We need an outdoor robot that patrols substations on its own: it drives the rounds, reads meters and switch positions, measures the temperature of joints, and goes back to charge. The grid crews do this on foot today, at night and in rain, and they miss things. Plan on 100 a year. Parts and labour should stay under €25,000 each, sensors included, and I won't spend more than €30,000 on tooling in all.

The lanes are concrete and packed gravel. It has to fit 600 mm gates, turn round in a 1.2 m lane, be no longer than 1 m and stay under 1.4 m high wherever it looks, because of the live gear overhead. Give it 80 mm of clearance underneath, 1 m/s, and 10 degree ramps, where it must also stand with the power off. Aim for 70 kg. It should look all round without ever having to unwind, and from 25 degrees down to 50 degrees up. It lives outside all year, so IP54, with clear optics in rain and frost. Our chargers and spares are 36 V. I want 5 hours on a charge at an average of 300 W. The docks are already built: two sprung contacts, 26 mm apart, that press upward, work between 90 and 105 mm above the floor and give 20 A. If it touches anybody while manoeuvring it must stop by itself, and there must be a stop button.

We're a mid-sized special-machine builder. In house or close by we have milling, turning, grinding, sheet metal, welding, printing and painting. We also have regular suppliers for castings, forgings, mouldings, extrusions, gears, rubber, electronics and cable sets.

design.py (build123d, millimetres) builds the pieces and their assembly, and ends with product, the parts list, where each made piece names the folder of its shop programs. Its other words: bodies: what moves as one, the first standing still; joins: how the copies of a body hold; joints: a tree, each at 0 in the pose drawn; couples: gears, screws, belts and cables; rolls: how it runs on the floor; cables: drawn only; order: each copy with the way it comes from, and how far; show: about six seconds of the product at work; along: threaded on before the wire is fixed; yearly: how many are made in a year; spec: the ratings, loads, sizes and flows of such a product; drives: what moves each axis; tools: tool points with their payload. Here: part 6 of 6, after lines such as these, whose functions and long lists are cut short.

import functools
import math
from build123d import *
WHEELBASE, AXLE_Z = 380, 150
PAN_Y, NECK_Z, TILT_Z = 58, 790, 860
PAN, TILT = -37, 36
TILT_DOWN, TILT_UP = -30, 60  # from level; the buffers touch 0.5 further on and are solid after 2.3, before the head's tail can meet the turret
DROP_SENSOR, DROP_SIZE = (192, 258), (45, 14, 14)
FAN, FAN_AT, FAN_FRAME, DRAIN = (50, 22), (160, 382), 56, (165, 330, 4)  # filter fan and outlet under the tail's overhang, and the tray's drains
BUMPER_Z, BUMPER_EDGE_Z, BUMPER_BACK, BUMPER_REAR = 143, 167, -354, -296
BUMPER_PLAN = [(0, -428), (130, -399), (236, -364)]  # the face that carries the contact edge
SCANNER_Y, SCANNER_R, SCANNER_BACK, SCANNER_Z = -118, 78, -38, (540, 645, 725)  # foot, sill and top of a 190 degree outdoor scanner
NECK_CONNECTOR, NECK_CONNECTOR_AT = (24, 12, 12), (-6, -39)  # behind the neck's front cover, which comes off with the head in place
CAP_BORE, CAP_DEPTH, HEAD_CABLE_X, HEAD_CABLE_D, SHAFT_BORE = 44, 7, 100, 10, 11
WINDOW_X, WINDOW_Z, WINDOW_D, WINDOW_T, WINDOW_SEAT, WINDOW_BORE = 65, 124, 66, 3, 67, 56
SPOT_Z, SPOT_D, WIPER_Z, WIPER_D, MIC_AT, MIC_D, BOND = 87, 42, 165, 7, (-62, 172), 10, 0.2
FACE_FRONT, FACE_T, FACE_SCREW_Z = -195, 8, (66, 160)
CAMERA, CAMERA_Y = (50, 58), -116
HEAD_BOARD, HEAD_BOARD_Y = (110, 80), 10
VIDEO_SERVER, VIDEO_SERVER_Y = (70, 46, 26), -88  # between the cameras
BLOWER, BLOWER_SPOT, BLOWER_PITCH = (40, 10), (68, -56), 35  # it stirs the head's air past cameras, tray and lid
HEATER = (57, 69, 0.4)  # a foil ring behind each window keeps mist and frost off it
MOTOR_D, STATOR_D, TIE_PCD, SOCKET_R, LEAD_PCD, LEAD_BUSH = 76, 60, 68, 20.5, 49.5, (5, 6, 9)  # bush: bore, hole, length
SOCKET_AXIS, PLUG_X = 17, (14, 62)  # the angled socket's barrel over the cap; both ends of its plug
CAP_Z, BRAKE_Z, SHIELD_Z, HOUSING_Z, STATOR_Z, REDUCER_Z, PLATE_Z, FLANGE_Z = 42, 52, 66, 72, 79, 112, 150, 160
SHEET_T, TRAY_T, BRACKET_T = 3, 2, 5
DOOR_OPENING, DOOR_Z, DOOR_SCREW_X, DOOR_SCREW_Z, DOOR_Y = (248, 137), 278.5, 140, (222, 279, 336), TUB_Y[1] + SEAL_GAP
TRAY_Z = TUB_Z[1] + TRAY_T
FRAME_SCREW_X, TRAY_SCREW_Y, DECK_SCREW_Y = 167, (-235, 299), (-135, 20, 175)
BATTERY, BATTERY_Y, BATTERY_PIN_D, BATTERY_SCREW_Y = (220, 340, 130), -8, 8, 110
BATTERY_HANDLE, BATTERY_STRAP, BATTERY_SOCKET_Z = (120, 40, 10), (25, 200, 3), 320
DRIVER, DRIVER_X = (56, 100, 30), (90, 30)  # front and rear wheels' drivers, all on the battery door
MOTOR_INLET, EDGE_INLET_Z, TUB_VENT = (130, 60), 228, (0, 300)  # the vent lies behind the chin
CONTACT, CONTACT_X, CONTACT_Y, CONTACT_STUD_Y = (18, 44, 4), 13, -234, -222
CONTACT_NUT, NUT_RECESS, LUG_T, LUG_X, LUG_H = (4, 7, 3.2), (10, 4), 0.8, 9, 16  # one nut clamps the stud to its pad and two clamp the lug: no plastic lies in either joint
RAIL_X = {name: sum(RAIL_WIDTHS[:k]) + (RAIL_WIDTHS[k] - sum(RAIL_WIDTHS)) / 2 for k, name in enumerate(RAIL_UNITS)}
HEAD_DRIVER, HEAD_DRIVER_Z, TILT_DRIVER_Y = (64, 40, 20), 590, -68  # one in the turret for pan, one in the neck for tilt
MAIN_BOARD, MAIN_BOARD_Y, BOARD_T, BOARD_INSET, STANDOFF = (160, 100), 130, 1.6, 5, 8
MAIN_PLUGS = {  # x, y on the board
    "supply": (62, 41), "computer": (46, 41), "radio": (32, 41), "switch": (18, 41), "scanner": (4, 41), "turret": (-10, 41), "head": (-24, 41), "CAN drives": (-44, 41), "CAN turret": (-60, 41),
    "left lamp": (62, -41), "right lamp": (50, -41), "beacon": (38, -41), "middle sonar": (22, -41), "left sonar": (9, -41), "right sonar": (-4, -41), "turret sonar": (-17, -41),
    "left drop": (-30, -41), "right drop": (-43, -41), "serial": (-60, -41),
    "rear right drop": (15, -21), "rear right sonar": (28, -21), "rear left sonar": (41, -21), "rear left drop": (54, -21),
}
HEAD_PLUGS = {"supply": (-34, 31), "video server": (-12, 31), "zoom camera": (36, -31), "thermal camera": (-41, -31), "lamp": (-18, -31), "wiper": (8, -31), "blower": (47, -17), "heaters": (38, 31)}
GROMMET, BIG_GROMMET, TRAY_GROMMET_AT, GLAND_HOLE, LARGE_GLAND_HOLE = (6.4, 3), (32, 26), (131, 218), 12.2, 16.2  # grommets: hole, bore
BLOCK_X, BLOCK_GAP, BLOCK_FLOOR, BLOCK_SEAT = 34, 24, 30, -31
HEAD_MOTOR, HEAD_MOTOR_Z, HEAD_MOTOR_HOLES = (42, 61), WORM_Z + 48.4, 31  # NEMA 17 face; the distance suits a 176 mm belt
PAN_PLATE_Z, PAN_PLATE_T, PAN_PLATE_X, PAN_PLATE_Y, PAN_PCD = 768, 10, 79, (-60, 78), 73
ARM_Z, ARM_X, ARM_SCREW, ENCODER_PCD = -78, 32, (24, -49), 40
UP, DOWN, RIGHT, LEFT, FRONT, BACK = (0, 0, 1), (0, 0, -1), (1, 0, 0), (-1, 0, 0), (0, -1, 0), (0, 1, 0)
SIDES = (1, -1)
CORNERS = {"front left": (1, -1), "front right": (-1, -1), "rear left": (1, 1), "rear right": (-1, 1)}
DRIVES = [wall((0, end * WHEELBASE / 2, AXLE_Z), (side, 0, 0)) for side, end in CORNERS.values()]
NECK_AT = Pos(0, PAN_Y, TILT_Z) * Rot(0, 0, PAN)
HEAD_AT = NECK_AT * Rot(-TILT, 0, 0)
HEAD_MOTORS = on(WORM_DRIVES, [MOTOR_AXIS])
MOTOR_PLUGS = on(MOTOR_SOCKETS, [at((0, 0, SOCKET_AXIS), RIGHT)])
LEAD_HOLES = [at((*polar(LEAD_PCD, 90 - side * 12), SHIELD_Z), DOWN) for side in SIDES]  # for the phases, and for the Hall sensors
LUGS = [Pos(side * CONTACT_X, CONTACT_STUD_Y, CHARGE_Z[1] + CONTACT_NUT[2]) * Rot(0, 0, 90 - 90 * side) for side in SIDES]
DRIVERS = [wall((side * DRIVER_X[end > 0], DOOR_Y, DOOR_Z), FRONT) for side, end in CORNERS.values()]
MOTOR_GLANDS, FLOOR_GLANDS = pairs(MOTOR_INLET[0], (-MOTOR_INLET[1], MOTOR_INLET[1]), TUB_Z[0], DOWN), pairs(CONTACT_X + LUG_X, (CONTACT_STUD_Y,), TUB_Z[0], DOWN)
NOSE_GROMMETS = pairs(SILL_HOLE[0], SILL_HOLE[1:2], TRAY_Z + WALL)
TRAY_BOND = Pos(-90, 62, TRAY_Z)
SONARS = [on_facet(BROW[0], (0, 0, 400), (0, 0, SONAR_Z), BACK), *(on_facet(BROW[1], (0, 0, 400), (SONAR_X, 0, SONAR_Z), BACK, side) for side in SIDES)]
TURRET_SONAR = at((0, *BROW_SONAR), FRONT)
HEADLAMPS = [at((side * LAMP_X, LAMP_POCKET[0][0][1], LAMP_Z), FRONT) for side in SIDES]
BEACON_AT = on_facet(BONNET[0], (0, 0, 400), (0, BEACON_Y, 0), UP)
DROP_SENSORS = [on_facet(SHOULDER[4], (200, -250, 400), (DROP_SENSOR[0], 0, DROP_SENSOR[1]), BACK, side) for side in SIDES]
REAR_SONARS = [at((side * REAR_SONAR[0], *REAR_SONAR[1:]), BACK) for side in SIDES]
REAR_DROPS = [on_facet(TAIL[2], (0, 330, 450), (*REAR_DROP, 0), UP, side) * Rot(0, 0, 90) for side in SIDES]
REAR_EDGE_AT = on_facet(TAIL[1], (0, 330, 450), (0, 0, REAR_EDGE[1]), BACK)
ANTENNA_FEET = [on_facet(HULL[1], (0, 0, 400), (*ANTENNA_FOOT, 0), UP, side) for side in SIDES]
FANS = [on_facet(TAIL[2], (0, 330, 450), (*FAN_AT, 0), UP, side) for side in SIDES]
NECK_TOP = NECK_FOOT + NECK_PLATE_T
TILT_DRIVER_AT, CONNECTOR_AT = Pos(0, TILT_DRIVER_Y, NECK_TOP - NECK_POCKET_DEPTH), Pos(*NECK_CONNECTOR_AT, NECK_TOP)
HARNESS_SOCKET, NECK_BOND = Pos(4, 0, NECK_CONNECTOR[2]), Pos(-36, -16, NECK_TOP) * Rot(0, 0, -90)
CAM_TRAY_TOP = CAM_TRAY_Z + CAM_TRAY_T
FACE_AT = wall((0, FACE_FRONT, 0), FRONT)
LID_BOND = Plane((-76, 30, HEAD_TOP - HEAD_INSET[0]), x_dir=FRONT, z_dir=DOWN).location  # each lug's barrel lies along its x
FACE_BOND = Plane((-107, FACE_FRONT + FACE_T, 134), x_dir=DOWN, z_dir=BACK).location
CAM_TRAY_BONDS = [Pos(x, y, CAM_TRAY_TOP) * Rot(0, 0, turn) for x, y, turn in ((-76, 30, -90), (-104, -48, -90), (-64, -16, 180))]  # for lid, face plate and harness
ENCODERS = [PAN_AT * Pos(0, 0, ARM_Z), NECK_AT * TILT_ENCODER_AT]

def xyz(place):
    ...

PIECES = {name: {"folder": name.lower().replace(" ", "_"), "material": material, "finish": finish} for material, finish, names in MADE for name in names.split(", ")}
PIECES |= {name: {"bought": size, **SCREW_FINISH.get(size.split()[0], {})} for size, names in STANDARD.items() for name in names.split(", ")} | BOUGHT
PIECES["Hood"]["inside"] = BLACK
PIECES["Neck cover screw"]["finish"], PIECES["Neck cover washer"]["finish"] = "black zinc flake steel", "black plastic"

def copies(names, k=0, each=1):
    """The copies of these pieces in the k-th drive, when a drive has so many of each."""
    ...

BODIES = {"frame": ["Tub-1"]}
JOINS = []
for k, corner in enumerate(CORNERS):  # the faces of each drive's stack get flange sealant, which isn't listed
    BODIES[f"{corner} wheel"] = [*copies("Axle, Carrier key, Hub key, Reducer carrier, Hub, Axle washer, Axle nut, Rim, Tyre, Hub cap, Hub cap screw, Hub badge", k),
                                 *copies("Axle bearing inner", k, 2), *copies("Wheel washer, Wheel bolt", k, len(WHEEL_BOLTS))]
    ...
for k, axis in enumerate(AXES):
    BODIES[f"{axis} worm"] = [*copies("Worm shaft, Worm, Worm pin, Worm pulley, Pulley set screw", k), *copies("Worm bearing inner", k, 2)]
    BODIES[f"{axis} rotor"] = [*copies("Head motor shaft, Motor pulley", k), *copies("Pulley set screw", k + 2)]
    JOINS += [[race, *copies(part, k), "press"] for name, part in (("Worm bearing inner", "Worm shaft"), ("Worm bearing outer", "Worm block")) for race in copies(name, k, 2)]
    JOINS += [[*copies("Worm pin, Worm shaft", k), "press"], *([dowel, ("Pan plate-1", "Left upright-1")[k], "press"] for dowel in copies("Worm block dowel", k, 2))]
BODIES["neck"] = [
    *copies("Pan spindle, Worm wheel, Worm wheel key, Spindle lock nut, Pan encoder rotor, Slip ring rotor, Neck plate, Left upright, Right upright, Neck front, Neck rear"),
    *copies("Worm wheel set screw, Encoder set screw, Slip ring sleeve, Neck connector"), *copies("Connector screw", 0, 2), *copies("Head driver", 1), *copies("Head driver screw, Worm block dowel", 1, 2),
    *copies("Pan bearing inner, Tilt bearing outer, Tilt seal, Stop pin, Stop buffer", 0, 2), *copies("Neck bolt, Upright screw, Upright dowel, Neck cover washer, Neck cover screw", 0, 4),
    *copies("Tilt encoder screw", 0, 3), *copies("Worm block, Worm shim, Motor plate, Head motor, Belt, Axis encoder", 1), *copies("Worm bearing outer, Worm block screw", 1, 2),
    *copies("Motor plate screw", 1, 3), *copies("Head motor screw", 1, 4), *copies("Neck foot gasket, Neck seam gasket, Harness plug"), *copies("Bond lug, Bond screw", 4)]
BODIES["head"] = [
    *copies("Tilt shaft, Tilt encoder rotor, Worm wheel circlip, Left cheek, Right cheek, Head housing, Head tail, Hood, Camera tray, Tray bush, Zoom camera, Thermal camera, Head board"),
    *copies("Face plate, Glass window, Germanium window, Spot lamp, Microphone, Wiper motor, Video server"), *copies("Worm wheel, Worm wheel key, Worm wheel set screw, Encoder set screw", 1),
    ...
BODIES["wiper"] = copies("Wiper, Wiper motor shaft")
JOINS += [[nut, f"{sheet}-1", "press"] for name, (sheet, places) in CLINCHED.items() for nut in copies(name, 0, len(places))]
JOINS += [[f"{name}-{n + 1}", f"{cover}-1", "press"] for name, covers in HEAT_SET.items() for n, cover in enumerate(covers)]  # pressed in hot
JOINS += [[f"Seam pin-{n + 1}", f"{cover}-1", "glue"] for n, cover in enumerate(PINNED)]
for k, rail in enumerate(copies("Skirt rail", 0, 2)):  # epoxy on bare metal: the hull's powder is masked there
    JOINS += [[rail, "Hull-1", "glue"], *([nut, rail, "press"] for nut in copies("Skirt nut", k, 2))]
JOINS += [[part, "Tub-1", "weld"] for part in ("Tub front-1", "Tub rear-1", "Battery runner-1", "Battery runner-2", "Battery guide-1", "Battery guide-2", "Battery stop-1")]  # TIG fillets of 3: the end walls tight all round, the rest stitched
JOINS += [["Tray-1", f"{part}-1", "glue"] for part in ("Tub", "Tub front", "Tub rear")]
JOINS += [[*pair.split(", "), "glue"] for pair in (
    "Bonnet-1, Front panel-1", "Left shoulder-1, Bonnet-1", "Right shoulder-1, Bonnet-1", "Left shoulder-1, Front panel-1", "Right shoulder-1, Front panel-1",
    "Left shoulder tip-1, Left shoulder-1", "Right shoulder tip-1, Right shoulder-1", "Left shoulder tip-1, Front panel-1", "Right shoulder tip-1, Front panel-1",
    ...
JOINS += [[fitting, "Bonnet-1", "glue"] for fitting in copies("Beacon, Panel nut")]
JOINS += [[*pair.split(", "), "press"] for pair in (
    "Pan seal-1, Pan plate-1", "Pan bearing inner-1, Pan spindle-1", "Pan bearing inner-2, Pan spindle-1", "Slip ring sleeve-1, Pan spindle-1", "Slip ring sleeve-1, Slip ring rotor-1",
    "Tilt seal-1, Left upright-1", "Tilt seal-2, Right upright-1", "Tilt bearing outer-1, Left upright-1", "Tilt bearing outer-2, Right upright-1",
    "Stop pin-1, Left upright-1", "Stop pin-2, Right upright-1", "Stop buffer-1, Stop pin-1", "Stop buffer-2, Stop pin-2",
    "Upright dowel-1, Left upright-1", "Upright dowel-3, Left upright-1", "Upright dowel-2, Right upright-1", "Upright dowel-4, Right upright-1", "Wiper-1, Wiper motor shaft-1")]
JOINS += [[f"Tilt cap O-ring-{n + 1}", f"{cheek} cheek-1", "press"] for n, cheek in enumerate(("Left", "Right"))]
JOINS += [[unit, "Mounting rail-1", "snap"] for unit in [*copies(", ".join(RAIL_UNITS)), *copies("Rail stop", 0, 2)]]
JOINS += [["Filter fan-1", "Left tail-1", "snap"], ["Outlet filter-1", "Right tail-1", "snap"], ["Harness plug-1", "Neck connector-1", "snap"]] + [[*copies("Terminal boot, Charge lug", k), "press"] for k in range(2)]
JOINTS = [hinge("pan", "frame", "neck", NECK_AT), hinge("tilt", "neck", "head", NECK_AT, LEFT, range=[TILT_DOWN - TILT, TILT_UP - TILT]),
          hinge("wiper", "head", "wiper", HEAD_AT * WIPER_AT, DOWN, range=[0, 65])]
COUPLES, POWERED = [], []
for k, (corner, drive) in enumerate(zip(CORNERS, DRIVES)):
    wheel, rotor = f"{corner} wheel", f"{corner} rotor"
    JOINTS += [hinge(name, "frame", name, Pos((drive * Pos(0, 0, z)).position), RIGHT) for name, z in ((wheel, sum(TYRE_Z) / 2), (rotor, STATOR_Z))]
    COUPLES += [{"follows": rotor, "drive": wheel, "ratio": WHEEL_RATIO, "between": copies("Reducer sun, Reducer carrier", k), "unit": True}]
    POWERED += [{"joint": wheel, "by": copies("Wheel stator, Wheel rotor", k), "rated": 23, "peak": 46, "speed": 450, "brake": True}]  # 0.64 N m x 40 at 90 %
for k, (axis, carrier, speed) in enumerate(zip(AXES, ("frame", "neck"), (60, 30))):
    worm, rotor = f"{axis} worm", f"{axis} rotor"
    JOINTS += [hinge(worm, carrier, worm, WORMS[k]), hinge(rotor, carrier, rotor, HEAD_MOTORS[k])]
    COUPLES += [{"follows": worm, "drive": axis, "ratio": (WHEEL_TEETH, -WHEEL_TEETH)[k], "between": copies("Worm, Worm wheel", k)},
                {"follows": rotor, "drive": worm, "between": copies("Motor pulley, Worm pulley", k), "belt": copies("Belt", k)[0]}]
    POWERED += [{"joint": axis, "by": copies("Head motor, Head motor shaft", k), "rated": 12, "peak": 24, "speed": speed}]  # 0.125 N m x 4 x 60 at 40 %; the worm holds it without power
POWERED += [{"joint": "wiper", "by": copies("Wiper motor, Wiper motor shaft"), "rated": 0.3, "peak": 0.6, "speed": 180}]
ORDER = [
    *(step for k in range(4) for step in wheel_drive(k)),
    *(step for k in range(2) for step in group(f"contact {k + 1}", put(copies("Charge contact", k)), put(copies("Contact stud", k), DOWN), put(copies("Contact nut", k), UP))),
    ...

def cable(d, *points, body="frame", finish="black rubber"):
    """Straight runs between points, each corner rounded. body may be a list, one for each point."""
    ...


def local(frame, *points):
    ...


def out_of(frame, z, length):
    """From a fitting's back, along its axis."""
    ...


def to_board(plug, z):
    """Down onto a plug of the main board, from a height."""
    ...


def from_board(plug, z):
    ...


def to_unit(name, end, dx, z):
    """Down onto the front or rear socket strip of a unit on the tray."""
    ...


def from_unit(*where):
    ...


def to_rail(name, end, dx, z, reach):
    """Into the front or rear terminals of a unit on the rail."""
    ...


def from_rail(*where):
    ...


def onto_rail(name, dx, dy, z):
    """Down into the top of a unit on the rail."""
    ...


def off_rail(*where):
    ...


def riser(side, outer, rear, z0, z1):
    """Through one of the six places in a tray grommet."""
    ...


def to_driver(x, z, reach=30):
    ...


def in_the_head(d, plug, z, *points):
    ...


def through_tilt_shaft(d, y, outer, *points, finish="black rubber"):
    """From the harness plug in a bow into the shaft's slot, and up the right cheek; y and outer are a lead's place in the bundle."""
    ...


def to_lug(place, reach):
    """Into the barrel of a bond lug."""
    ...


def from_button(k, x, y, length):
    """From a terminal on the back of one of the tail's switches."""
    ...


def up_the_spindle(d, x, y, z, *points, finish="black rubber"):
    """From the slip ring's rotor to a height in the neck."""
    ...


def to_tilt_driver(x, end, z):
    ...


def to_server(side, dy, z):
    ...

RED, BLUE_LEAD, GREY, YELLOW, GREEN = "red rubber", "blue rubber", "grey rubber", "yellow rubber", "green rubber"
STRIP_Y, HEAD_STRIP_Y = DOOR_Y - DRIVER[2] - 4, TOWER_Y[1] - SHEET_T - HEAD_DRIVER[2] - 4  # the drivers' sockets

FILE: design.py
LOW_Z, HIGH_Z, SOCKET_Y = DOOR_Z - 40, DOOR_Z + 40, BATTERY_Y + BATTERY[1] / 2 + 10
SUPPLY_Z, MOTOR_Z = HEAD_DRIVER_Z - 10, HEAD_DRIVER_Z + 10  # the pan driver's two rows of sockets
SLIP_RING_END, HARNESS_X = PAN_PLATE_Z + ARM_Z - TRAY_T - 46, -HEAD_CABLE_X - 0.8
HEATER_TAB, HEATER_Y = (HEATER[0] + HEATER[1]) / 4, FACE_FRONT + FACE_T + HEATER[2]
# Rails
#   36 V  battery, 50 Ah, 40 A fuse disconnector: through the contactor and the terminal block, 15 A fuse each, to the four wheel drivers (6 A each, 12 A peak; 6 mm2 from the battery, 2.5 mm2 to each).
#         Through the 10 A control fuse and the main switch to the converter and to the precharge relay. The return is bonded to the tray at one point.
#         Precharge: when the safety relay pulls in, the precharge relay feeds the module's 10 ohm for 1 s (130 J into a short); the module feeds the contactor's coil once the drivers' capacitors are full.
#         With the main switch off or the stop pressed, no path leads from the battery to the drivers.
#         Charging, 20 A, 4 mm2: contact, ideal diode, 30 A fuse, 40 A fuse, battery. The diode keeps the bare contacts dead
#   24 V  converter, 10 A, 15 A peak, by 2.5 mm2 to the branch fuse and to the main board.
#         Branch fuse: 3 A for safety relay, precharge relay, contactor coil and brakes (1.5 A); 2 A for the brake release (1 A); 1 A for the edge relay; 1 A for the filter fan.
#         The main board fuses computer (1 A), radio, switch, scanner (1 A), the drivers of pan (4.3 A peak) and tilt (2.9 A peak), and the head board (1.4 A peak), which feeds blower and window heaters
#   12 V  head board, two converters of 2 A: one for cameras, video server and controller (1 A), one for spot lamp and wiper (1.1 A with the wiper stalled)
#   5 V   main board, 1 A: six ultrasonic and four drop sensors (0.3 A)
#   slip ring, 21 of 24 ways of 2 A: tilt driver's supply 4 + 4 (8 A fuse), head board's 2 (2 A fuse), CAN 2, safe torque off 3, Ethernet 4, bond 2. No motor phase crosses it
#   harness plug, 10 of 12 ways: head board's supply 2, CAN 2, Ethernet 4, bond 2
#   bond, 1 mm2: hood, its four pillars, lid, camera tray; face plate, camera tray; camera tray, harness plug, neck connector and neck plate, slip ring, tray
# Loads and inputs
#   wheel motor, brake and encoder: their wheel driver, by one hybrid cable from the motor's plug through a gland in the tub's floor
#   pan motor and encoder: the driver in the turret.   tilt motor and encoder: the driver in the neck.   wiper with its park switch, spot lamp, blower, window heaters: head board
#   both cameras' video, microphone: video server.   video server, scanner, radio, computer: Ethernet switch, whose fifth port is for service
#   headlamps, beacon, ultrasonic and drop sensors: main board.   inertial unit, main board: serial ports of the computer
#   CAN: main board, four wheel drivers and battery; main board, pan driver, tilt driver and head board
#   stop button and brake release switch: a break contact of each lies in both channels of the safety relay
#   safety relay: opens both safe-torque-off channels of all six drivers, the brakes' 24 V, the precharge and the contactor; the contactor's mirror contact lies in series with the reset button. The computer stays on
#   brake release switch: drops the safety relay, so that there is no torque and no reset while it is on, and feeds the brakes and their release inputs through the stop button's third contact,
#         so that the robot can be pushed and the stop button still brakes it; with a flat battery, from a hand charger on the contacts
#   contact edges: edge relay, which watches their 8k2 and resets itself. The front edge opens the forward enable of all four wheel drivers on two channels, the rear edge their reverse enable:
#         they stop at full torque and can only back away, which the computer does on the relay's signal
#   The edges guard at creep, 0.1 m/s, to which scanner and ultrasonic sensors slow the robot near anything, and at which it reverses and spins: 3 to switch, 2.5 in 25 ms of delay and 0.7 to stop, of 12
# Leads to the battery door, the hull, the tail, the turret's front, the nose and the head's face and lid are plugged or screwed, with a loop to open them by; the loops aren't drawn
CABLES = [
    # 36 V
    cable(5, (-63, SOCKET_Y, BATTERY_SOCKET_Z), (-63, 192, BATTERY_SOCKET_Z), (-96, 205, 290), *riser(-1, 0, -1, 290, 462), *onto_rail("Fuse holder", 6, -14, 462), finish=RED),
    cable(5, (-57, SOCKET_Y, BATTERY_SOCKET_Z), (-57, 204, BATTERY_SOCKET_Z), (-92, 223, 282), *riser(-1, 0, 1, 282, 476), *onto_rail("Terminal block", 0, 14, 476)),
    cable(5, *from_rail("Fuse holder", 1, 0, 392, 22), *to_rail("Contactor", 1, 4, 392, 22), finish=RED),
    cable(5, *from_rail("Contactor", -1, 0, 384, 22), *to_rail("Terminal block", -1, 0, 384, 22), finish=RED),
    cable(3, *from_button(0, -4, -6, 13), *onto_rail("Precharge relay", 0, 14, 451), finish=RED),
    cable(3, *from_rail("Precharge relay", 1, 0, 410, 14), *to_rail("Precharge module", 1, -3, 410, 14), finish=RED),
    cable(3, *from_rail("Precharge module", -1, 2, 400, 14), *to_rail("Contactor", -1, 10, 400, 14)),
    cable(3, *from_rail("Fuse holder", 1, 0, 402, 18), *to_rail("Control fuse", 1, 0, 402, 18), finish=RED),
    cable(3, *off_rail("Control fuse", 0, 8, 444), (RAIL_X["Control fuse"], 345, 444), *from_button(0, -4, 0, 24)[::-1], finish=RED),
    cable(3, *from_button(0, 4, 0, 26), *to_rail("Converter", 1, -20, 424, 14), finish=RED),
    cable(3, *from_rail("Converter", 1, -22, 384, 16), *to_rail("Terminal block", 1, 6, 384, 16)),
    cable(3, *from_rail("Terminal block", 1, -14, 376, 11), (-FRAME_SCREW_X, 318, TRAY_Z + 2), (-FRAME_SCREW_X, TRAY_SCREW_Y[1] + 5, TRAY_Z + 2), finish=GREEN),
    *(cable(4, *local(lug, (LUG_X, 0, LUG_H)), (gland.position.X, CONTACT_STUD_Y, 304 - 4 * side), (-138, -192, 304 - 4 * side), *riser(-1, 1, side, 304 - 4 * side, z), *onto_rail(unit, dx, 14, z), finish=colour)
      for side, lug, gland, unit, dx, z, colour in zip(SIDES, LUGS, FLOOR_GLANDS, ("Charge diode", "Terminal block"), (0, -16), (458, 469), (RED, "black rubber"))),
    cable(4, *from_rail("Charge diode", 1, -6, 396, 16), *to_rail("Charge fuse", 1, -3, 396, 16), finish=RED),
    cable(4, *from_rail("Charge fuse", 1, -4, 384, 16), *to_rail("Fuse holder", 1, 5, 384, 16), finish=RED),
    # safety circuit
    cable(5, *from_rail("Converter", 1, 0, 394, 20), *to_rail("Branch fuse", 1, 0, 394, 20)),
    cable(3, *from_rail("Branch fuse", -1, 0, 400, 14), *to_rail("Safety relay", -1, 0, 400, 14)),
    cable(3, *from_rail("Branch fuse", -1, 2, 390, 14), *to_rail("Edge relay", -1, 0, 390, 14)),
    cable(3, *from_rail("Safety relay", -1, -6, 406, 14), *to_rail("Precharge relay", -1, 0, 406, 14)),
    cable(3, *from_rail("Safety relay", -1, -6, 412, 14), *to_rail("Precharge module", -1, 0, 412, 14)),
    cable(3, *from_rail("Safety relay", -1, -8, 418, 20), *to_rail("Contactor", -1, 10, 418, 20), finish=YELLOW),
    cable(3, *from_rail("Safety relay", -1, -6, 428, 87), (23, 122, 428), (16, 72, 428), (16, 72, SUPPLY_Z), (16, HEAD_STRIP_Y, SUPPLY_Z), finish=YELLOW),
    cable(4, *from_button(1, 0, 0, 22), *to_rail("Safety relay", 1, -6, 424, 18), finish=YELLOW),
    cable(3, *from_button(2, 0, 0, 22), *to_rail("Safety relay", 1, 6, 414, 18), finish=YELLOW),
    cable(3, *from_button(3, 0, 0, 26), (-40, 325, 432), *to_rail("Safety relay", 1, -6, 414, 18), finish=YELLOW),
    cable(4, *from_button(1, -6, 3, 16), *from_button(3, 6, 3, 20)[::-1], finish=YELLOW),
    cable(3, *off_rail("Branch fuse", 0, 14, 466), (RAIL_X["Branch fuse"], 335, 466), (-10, 350, 458), *from_button(1, 2, -7, 16)[::-1]),
    cable(3, (0, BUMPER_PLAN[0][1], BUMPER_Z + 12), (0, -335, BUMPER_Z + 12), (0, -318, EDGE_INLET_Z), (0, -250, EDGE_INLET_Z), (128, -200, 290), (128, 175, 290), *riser(1, 1, -1, 290, 463),
          *onto_rail("Edge relay", -6, -16, 463), finish=YELLOW),
    cable(3, *out_of(REAR_EDGE_AT, 0, 36), (60, 378, 424), (RAIL_X["Edge relay"], 345, 414), *to_rail("Edge relay", 1, 0, 404, 14), finish=YELLOW),
    cable(3, *from_rail("Edge relay", -1, -8, 426, 10), (70, 210, 426), *to_unit("Computer", 1, 75, 440), finish=GREY),
    # safe torque off, the direction enables and the brakes' 24 V run from driver to driver
    cable(4, *off_rail("Edge relay", 6, 8, 465.5), *riser(1, 0, 1, 465.5, LOW_Z - 3), *to_driver(DRIVER_X[0] + 15, LOW_Z - 3, 24), finish=YELLOW),
    cable(5, *off_rail("Safety relay", 0, 8, 470), *riser(1, 1, 1, 470, LOW_Z + 4), *to_driver(DRIVER_X[0] + 15, LOW_Z + 4, 20), finish=YELLOW),
    *(cable(4, *to_driver(x + 15, LOW_Z, 16)[::-1], *to_driver(x - 15, LOW_Z, 16), finish=YELLOW) for x in (sum(DRIVER_X) / 2, 0, -sum(DRIVER_X) / 2)),
    # CAN runs from driver to driver and ends at the battery
    cable(4, *from_board("CAN drives", 452), (-44, 213, 452), *riser(1, 0, -1, 452, HIGH_Z), *to_driver(DRIVER_X[0] + 15, HIGH_Z, 24), finish=GREY),
    *(cable(4, *to_driver(x + 15, HIGH_Z, 16)[::-1], *to_driver(x - 15, HIGH_Z, 16), finish=GREY) for x in (sum(DRIVER_X) / 2, 0, -sum(DRIVER_X) / 2)),
    cable(4, *to_driver(-DRIVER_X[0] - 15, HIGH_Z, 16)[::-1], (-70, 232, 340), (0, 205, BATTERY_SOCKET_Z), (0, SOCKET_Y, BATTERY_SOCKET_Z), finish=GREY),
    # 24 V and data on the tray
    cable(5, *from_rail("Converter", -1, -26, 416, 18), (MAIN_PLUGS["supply"][0], 214, 416), *to_board("supply", 416)),
    cable(2.5, *from_rail("Branch fuse", 1, 4, 412, 20), *local(FANS[0], (0, FAN[0] / 2 + 10, -16), (0, FAN[0] / 2, -16))),
    cable(4, *from_board("computer", 446), *to_unit("Computer", 1, 46, 446)),
    cable(3, *from_board("serial", 446), *to_unit("Computer", 1, -60, 446), finish=GREY),
    cable(3, *from_unit("Inertial unit", 1, 0, 440), *to_unit("Computer", -1, 0, 440), finish=GREY),
    cable(4, *from_board("radio", 486), *onto_rail("Radio", -7, -16, 486)),
    cable(4, *from_board("switch", 458), (18, 302, 458), (150, 302, 458), *onto_rail("Network switch", 7, 19, 470)),
    cable(5, *from_unit("Computer", 1, 70, 476), (70, 214, 476), *onto_rail("Network switch", -7, -16, 476), finish=BLUE_LEAD),
    cable(5, *off_rail("Radio", 7, 8, 494), *onto_rail("Network switch", -7, 16, 494), finish=BLUE_LEAD),
    cable(5, (20, SCANNER_BACK, 575), (20, -18, 575), (20, -18, 496), (56, 214, 484), *onto_rail("Network switch", 7, -16, 484), finish=BLUE_LEAD),
    cable(5, (4, SCANNER_BACK, 575), (4, -18, 575), (4, -18, 492), *to_board("scanner", 492)),
    cable(5, *off_rail("Radio", 7, 16, 474), (-80, 318, 474), (120, 318, 474), (152, 280, 466), *out_of(ANTENNA_FEET[0], -18, 22)[::-1]),
    cable(5, *off_rail("Radio", -7, 16, 474), *out_of(ANTENNA_FEET[1], -18, 22)[::-1]),
    # lamps and sensors in the skin
    cable(3, *out_of(HEADLAMPS[0], -24, 14), (68, -240, 440), (68, -170, 466), *to_board("left lamp", 466)),
    cable(3, *out_of(HEADLAMPS[1], -24, 14), (-62, -240, 440), (-62, -170, 470), *to_board("right lamp", 470)),
    cable(3, *out_of(BEACON_AT, -22, 14), (8, -170, 474), *to_board("beacon", 474)),
    cable(3, *out_of(SONARS[0], -22, 70), (-6, -170, 466), *to_board("middle sonar", 478)),
    *(cable(3, *out_of(sonar, -22, 56), (side * 100, -235, 446), (side * 44, -180, 478), *to_board(plug, 482)) for side, sonar, plug in zip(SIDES, SONARS[1:], ("left sonar", "right sonar"))),
    *(cable(3, *out_of(sensor, 1 - DROP_SIZE[2], 28), *out_of(grommet, 18, 60)[::-1], (side * 185, -250, 410), (side * 100, -222, 452), (side * 38, -180, 486), *to_board(plug, 488))
      for side, sensor, grommet, plug in zip(SIDES, DROP_SENSORS, NOSE_GROMMETS, ("left drop", "right drop"))),
    cable(3, *out_of(TURRET_SONAR, -22, 30), (-17, -22, 745), (-17, -22, 500), *to_board("turret sonar", 500)),
    *(cable(3, *out_of(sensor, back, 24), (sensor.position.X / 2, y, 482), (lane, y - 10, 482), (lane, 158, 482), *to_board(f"rear {plug}", 482)) for sensor, back, y, lane, plug in (
        (REAR_DROPS[1], 1 - DROP_SIZE[2], 340, -17, "right drop"), (REAR_SONARS[1], -22, 356, -3, "right sonar"), (REAR_SONARS[0], -22, 356, 10, "left sonar"), (REAR_DROPS[0], 1 - DROP_SIZE[2], 340, 15, "left drop"))),
    # turret
    cable(5, (-10, HEAD_STRIP_Y, SUPPLY_Z), (-10, 70, SUPPLY_Z), (-10, 70, 505), *to_board("turret", 505)),
    cable(3, (-20, HEAD_STRIP_Y, SUPPLY_Z), (-20, 74, SUPPLY_Z), (-28, 74, 500), *to_board("CAN turret", 500), finish=GREY),
    cable(4, (-5, PAN_Y, SLIP_RING_END), (-5, PAN_Y, 600), (-20, PAN_Y, 560), (-20, PAN_Y, 510), *to_board("head", 510)),
    cable(4, (5, PAN_Y - 3, SLIP_RING_END), (5, PAN_Y - 3, 502), (42, 214, 491), *onto_rail("Network switch", -7, 0, 491), finish=BLUE_LEAD),
    cable(4, (2, PAN_Y + 5, SLIP_RING_END), (2, PAN_Y + 5, MOTOR_Z), (2, HEAD_STRIP_Y, MOTOR_Z)),
    cable(4, *local(HEAD_MOTORS[0], (0, 0, BLOCK_X - HEAD_MOTOR[1]), (0, 0, -48)), (-48, 80, MOTOR_Z), (-20, 80, MOTOR_Z), (-20, HEAD_STRIP_Y, MOTOR_Z)),
    cable(3, *local(ENCODERS[0], (24, 0, 5), (44, 0, 5)), (44, PAN_Y, MOTOR_Z), (18, 90, MOTOR_Z), (18, HEAD_STRIP_Y, MOTOR_Z), finish=GREY),
    # neck and head
    up_the_spindle(4, -1.6, 1.6, -25, *to_tilt_driver(-22, 1, -25)),
    *(up_the_spindle(3, x, y, NECK_TOP + 7, (x, NECK_CONNECTOR_AT[1] + NECK_CONNECTOR[1] / 2, NECK_TOP + 7)) for x, y in ((2.4, 0.4), (-0.8, -2.4))),
    cable(4, *local(NECK_AT, (-46.4, 46, 18), (-62, 46, 18), (-62, 22, 30), (-40, -40, 16), *to_tilt_driver(-12, 1, 0)), body="neck"),
    cable(2.5, *local(NECK_AT, (-64, -24, 0), (-64, -48, 0), *to_tilt_driver(-16, -1, -26)), body="neck", finish=GREY),
    through_tilt_shaft(3.2, 1.7, 0, *((HEAD_PLUGS["supply"][0], HEAD_BOARD_Y + HEAD_PLUGS["supply"][1], z) for z in (128, CAM_TRAY_TOP + STANDOFF + BOARD_T))),
    through_tilt_shaft(3.2, -1.7, 0, *to_server(-1, 22, 150)),
    in_the_head(3, "zoom camera", 124, (65, -55, 124), (65, CAMERA_Y + 34, 124)),
    in_the_head(3, "thermal camera", 124, (-65, -55, 124), (-65, CAMERA_Y + 26, 124)),
    in_the_head(2.5, "video server", 140, *to_server(1, 22, 140)),
    in_the_head(2.5, "lamp", 120, (-31, -45, 118), (-31, -125, 108), (0, -148, 104), (0, FACE_FRONT + FACE_T + 26, 104)),
    in_the_head(3, "wiper", WIPER_Z, (0, -90, WIPER_Z), (0, FACE_FRONT + FACE_T + 52, WIPER_Z)),
    *(cable(3, *local(HEAD_AT, (side * 52, CAMERA_Y + back, 142), (side * 52, VIDEO_SERVER_Y + 18, 142), *to_server(side, 16, 142)), body="head", finish=BLUE_LEAD) for side, back in zip(SIDES, (34, 26))),
    cable(2, *local(HEAD_AT, (MIC_AT[0], FACE_FRONT + 14, MIC_AT[1]), (MIC_AT[0], -110, MIC_AT[1]), *to_server(-1, -20, MIC_AT[1])), body="head", finish=GREY),
    in_the_head(2.5, "blower", 118, (78, -16, 118), *((78, y, CAM_TRAY_TOP + 4) for y in (-16, BLOWER_SPOT[1] + BLOWER[0] / 2))),
    in_the_head(3, "heaters", WINDOW_Z, *((WINDOW_X + HEATER_TAB, y, WINDOW_Z) for y in (10, HEATER_Y))),
    cable(3, *local(HEAD_AT, *((side * (WINDOW_X - HEATER_TAB), HEATER_Y + back, WINDOW_Z) for side, back in ((1, 0), (1, 10), (-1, 10), (-1, 0)))), body="head"),
    # bond
    cable(2, *local(HEAD_AT, *to_lug(LID_BOND, 20)[::-1], *to_lug(CAM_TRAY_BONDS[0], 20)), body="head", finish=GREEN),
    cable(2, *local(HEAD_AT, *to_lug(FACE_BOND, 12)[::-1], (-107, -88, 110), *to_lug(CAM_TRAY_BONDS[1], 12)), body="head", finish=GREEN),
    through_tilt_shaft(2, 0, 2.7, (HARNESS_X - 2.7, -16, 110), *to_lug(CAM_TRAY_BONDS[2], 12), finish=GREEN),
    cable(2, *local(NECK_AT * CONNECTOR_AT, (-12, -3, 10), (-20, -3, 10)), *to_lug(NECK_AT * NECK_BOND, 10), body="neck", finish=GREEN),
    up_the_spindle(2, 1.8, 3, NECK_TOP + 10, (20, 3, NECK_TOP + 10), *local(CONNECTOR_AT, (26, 0, 10), (12, 0, 10)), finish=GREEN),
    cable(2, (-2, PAN_Y - 7, SLIP_RING_END), (-2, PAN_Y - 7, 460), (-45, TRAY_BOND.position.Y, 430), *to_lug(TRAY_BOND, 33), finish=GREEN),
]
for drive, plug, driver, (side, end) in zip(DRIVES, MOTOR_PLUGS, DRIVERS, CORNERS.values()):
    x, y, socket = side * MOTOR_INLET[0], end * MOTOR_INLET[1], driver.position.X
    under, inside, over = AXLE_Z - 6, LOW_Z + 24 * (end < 0), 438 + 4 * end  # its heights under the tub, beside the battery and over the tray
    CABLES += [
        cable(9, *out_of(plug, PLUG_X[1], -12), (plug.position.X, y, under), (x, y, under), (x, y, inside), (x, 185 - 8 * end, inside), *to_driver(socket, LOW_Z, 34 + 6 * end), finish="orange rubber"),
        *(cable(d, *local(drive, (way * 2.4, SOCKET_R + 2, CAP_Z), (way * 2.4, SOCKET_R + 2, CAP_Z + 8)), *out_of(drive * hole, 6, STATOR_Z - SHIELD_Z + 6), finish=colour)
          for way, hole, d, colour in zip(SIDES, LEAD_HOLES, (4.5, 3), (RED, GREY))),
        cable(1.2, *local(drive, (1.5, SOCKET_R - 2.5, CAP_Z), (1.5, SOCKET_R - 2.5, BRAKE_Z))),
        cable(1.2, *local(drive, (-1.5, SOCKET_R - 2.5, CAP_Z), (-1.5, SOCKET_R - 2.5, BRAKE_Z - 0.9), (-1.5, 12, BRAKE_Z - 0.9)), finish=GREY),
        cable(5, *off_rail("Terminal block", side * (9 - 4 * end), -8, over), (RAIL_X["Terminal block"] + side * (9 - 4 * end), TRAY_GROMMET_AT[1] - 5 * end, over),
              *riser(side, -1, -end, over, HIGH_Z), *to_driver(socket, HIGH_Z)),
    ]

product = {
    "name": "Substation inspection robot",
    "yearly": 100,
    "pieces": PIECES,
    "bodies": BODIES,
    "joins": JOINS,
    "joints": JOINTS,
    "couples": COUPLES,
    "drives": POWERED,
    "tools": [{"on": "Face plate-1", "at": xyz(HEAD_AT * FACE_AT * Pos(0, WINDOW_Z)), "payload_kg": 0}],  # it carries nothing but its own cameras
    "rolls": {"along": list(FRONT), "wheels": [[f"{corner} wheel", f"Tyre-{k + 1}"] for k, corner in enumerate(CORNERS)]},
    "cables": CABLES,
    "order": ORDER,
    "show": [
        {"move": {"roll": 500, "pan": -PAN, "tilt": -TILT}, "seconds": 1.5},
        {"move": {"pan": 110, "tilt": TILT_DOWN + 10 - TILT}, "seconds": 1.2},
        {"light": True, "seconds": 0.4},
        {"move": {"pan": -60, "tilt": TILT_UP - 5 - TILT}, "seconds": 1.8},
        {"move": {"wiper": 65}, "seconds": 0.4},
        {"move": {"wiper": 0}, "seconds": 0.4},
        {"move": {"roll": 0, "pan": 0, "tilt": 0}, "seconds": 1.3},
    ],
    "spec": {"grams": 70000, "volts": 36, "watts": 300, "ip": 54, "run_hours": 5, "use": "outdoor",
             "hot": {heater: 30 for heater in copies("Window heater", 0, 2)},  # they run only under 15 C, and stand 15 K over it
             "loads": [{"on": "Bumper bracket-1", "newtons": 630, "way": list(BACK), "at": [225, -367, BUMPER_Z - BRACKET_T / 2]}]},  # all four tyres push a corner against a post
}
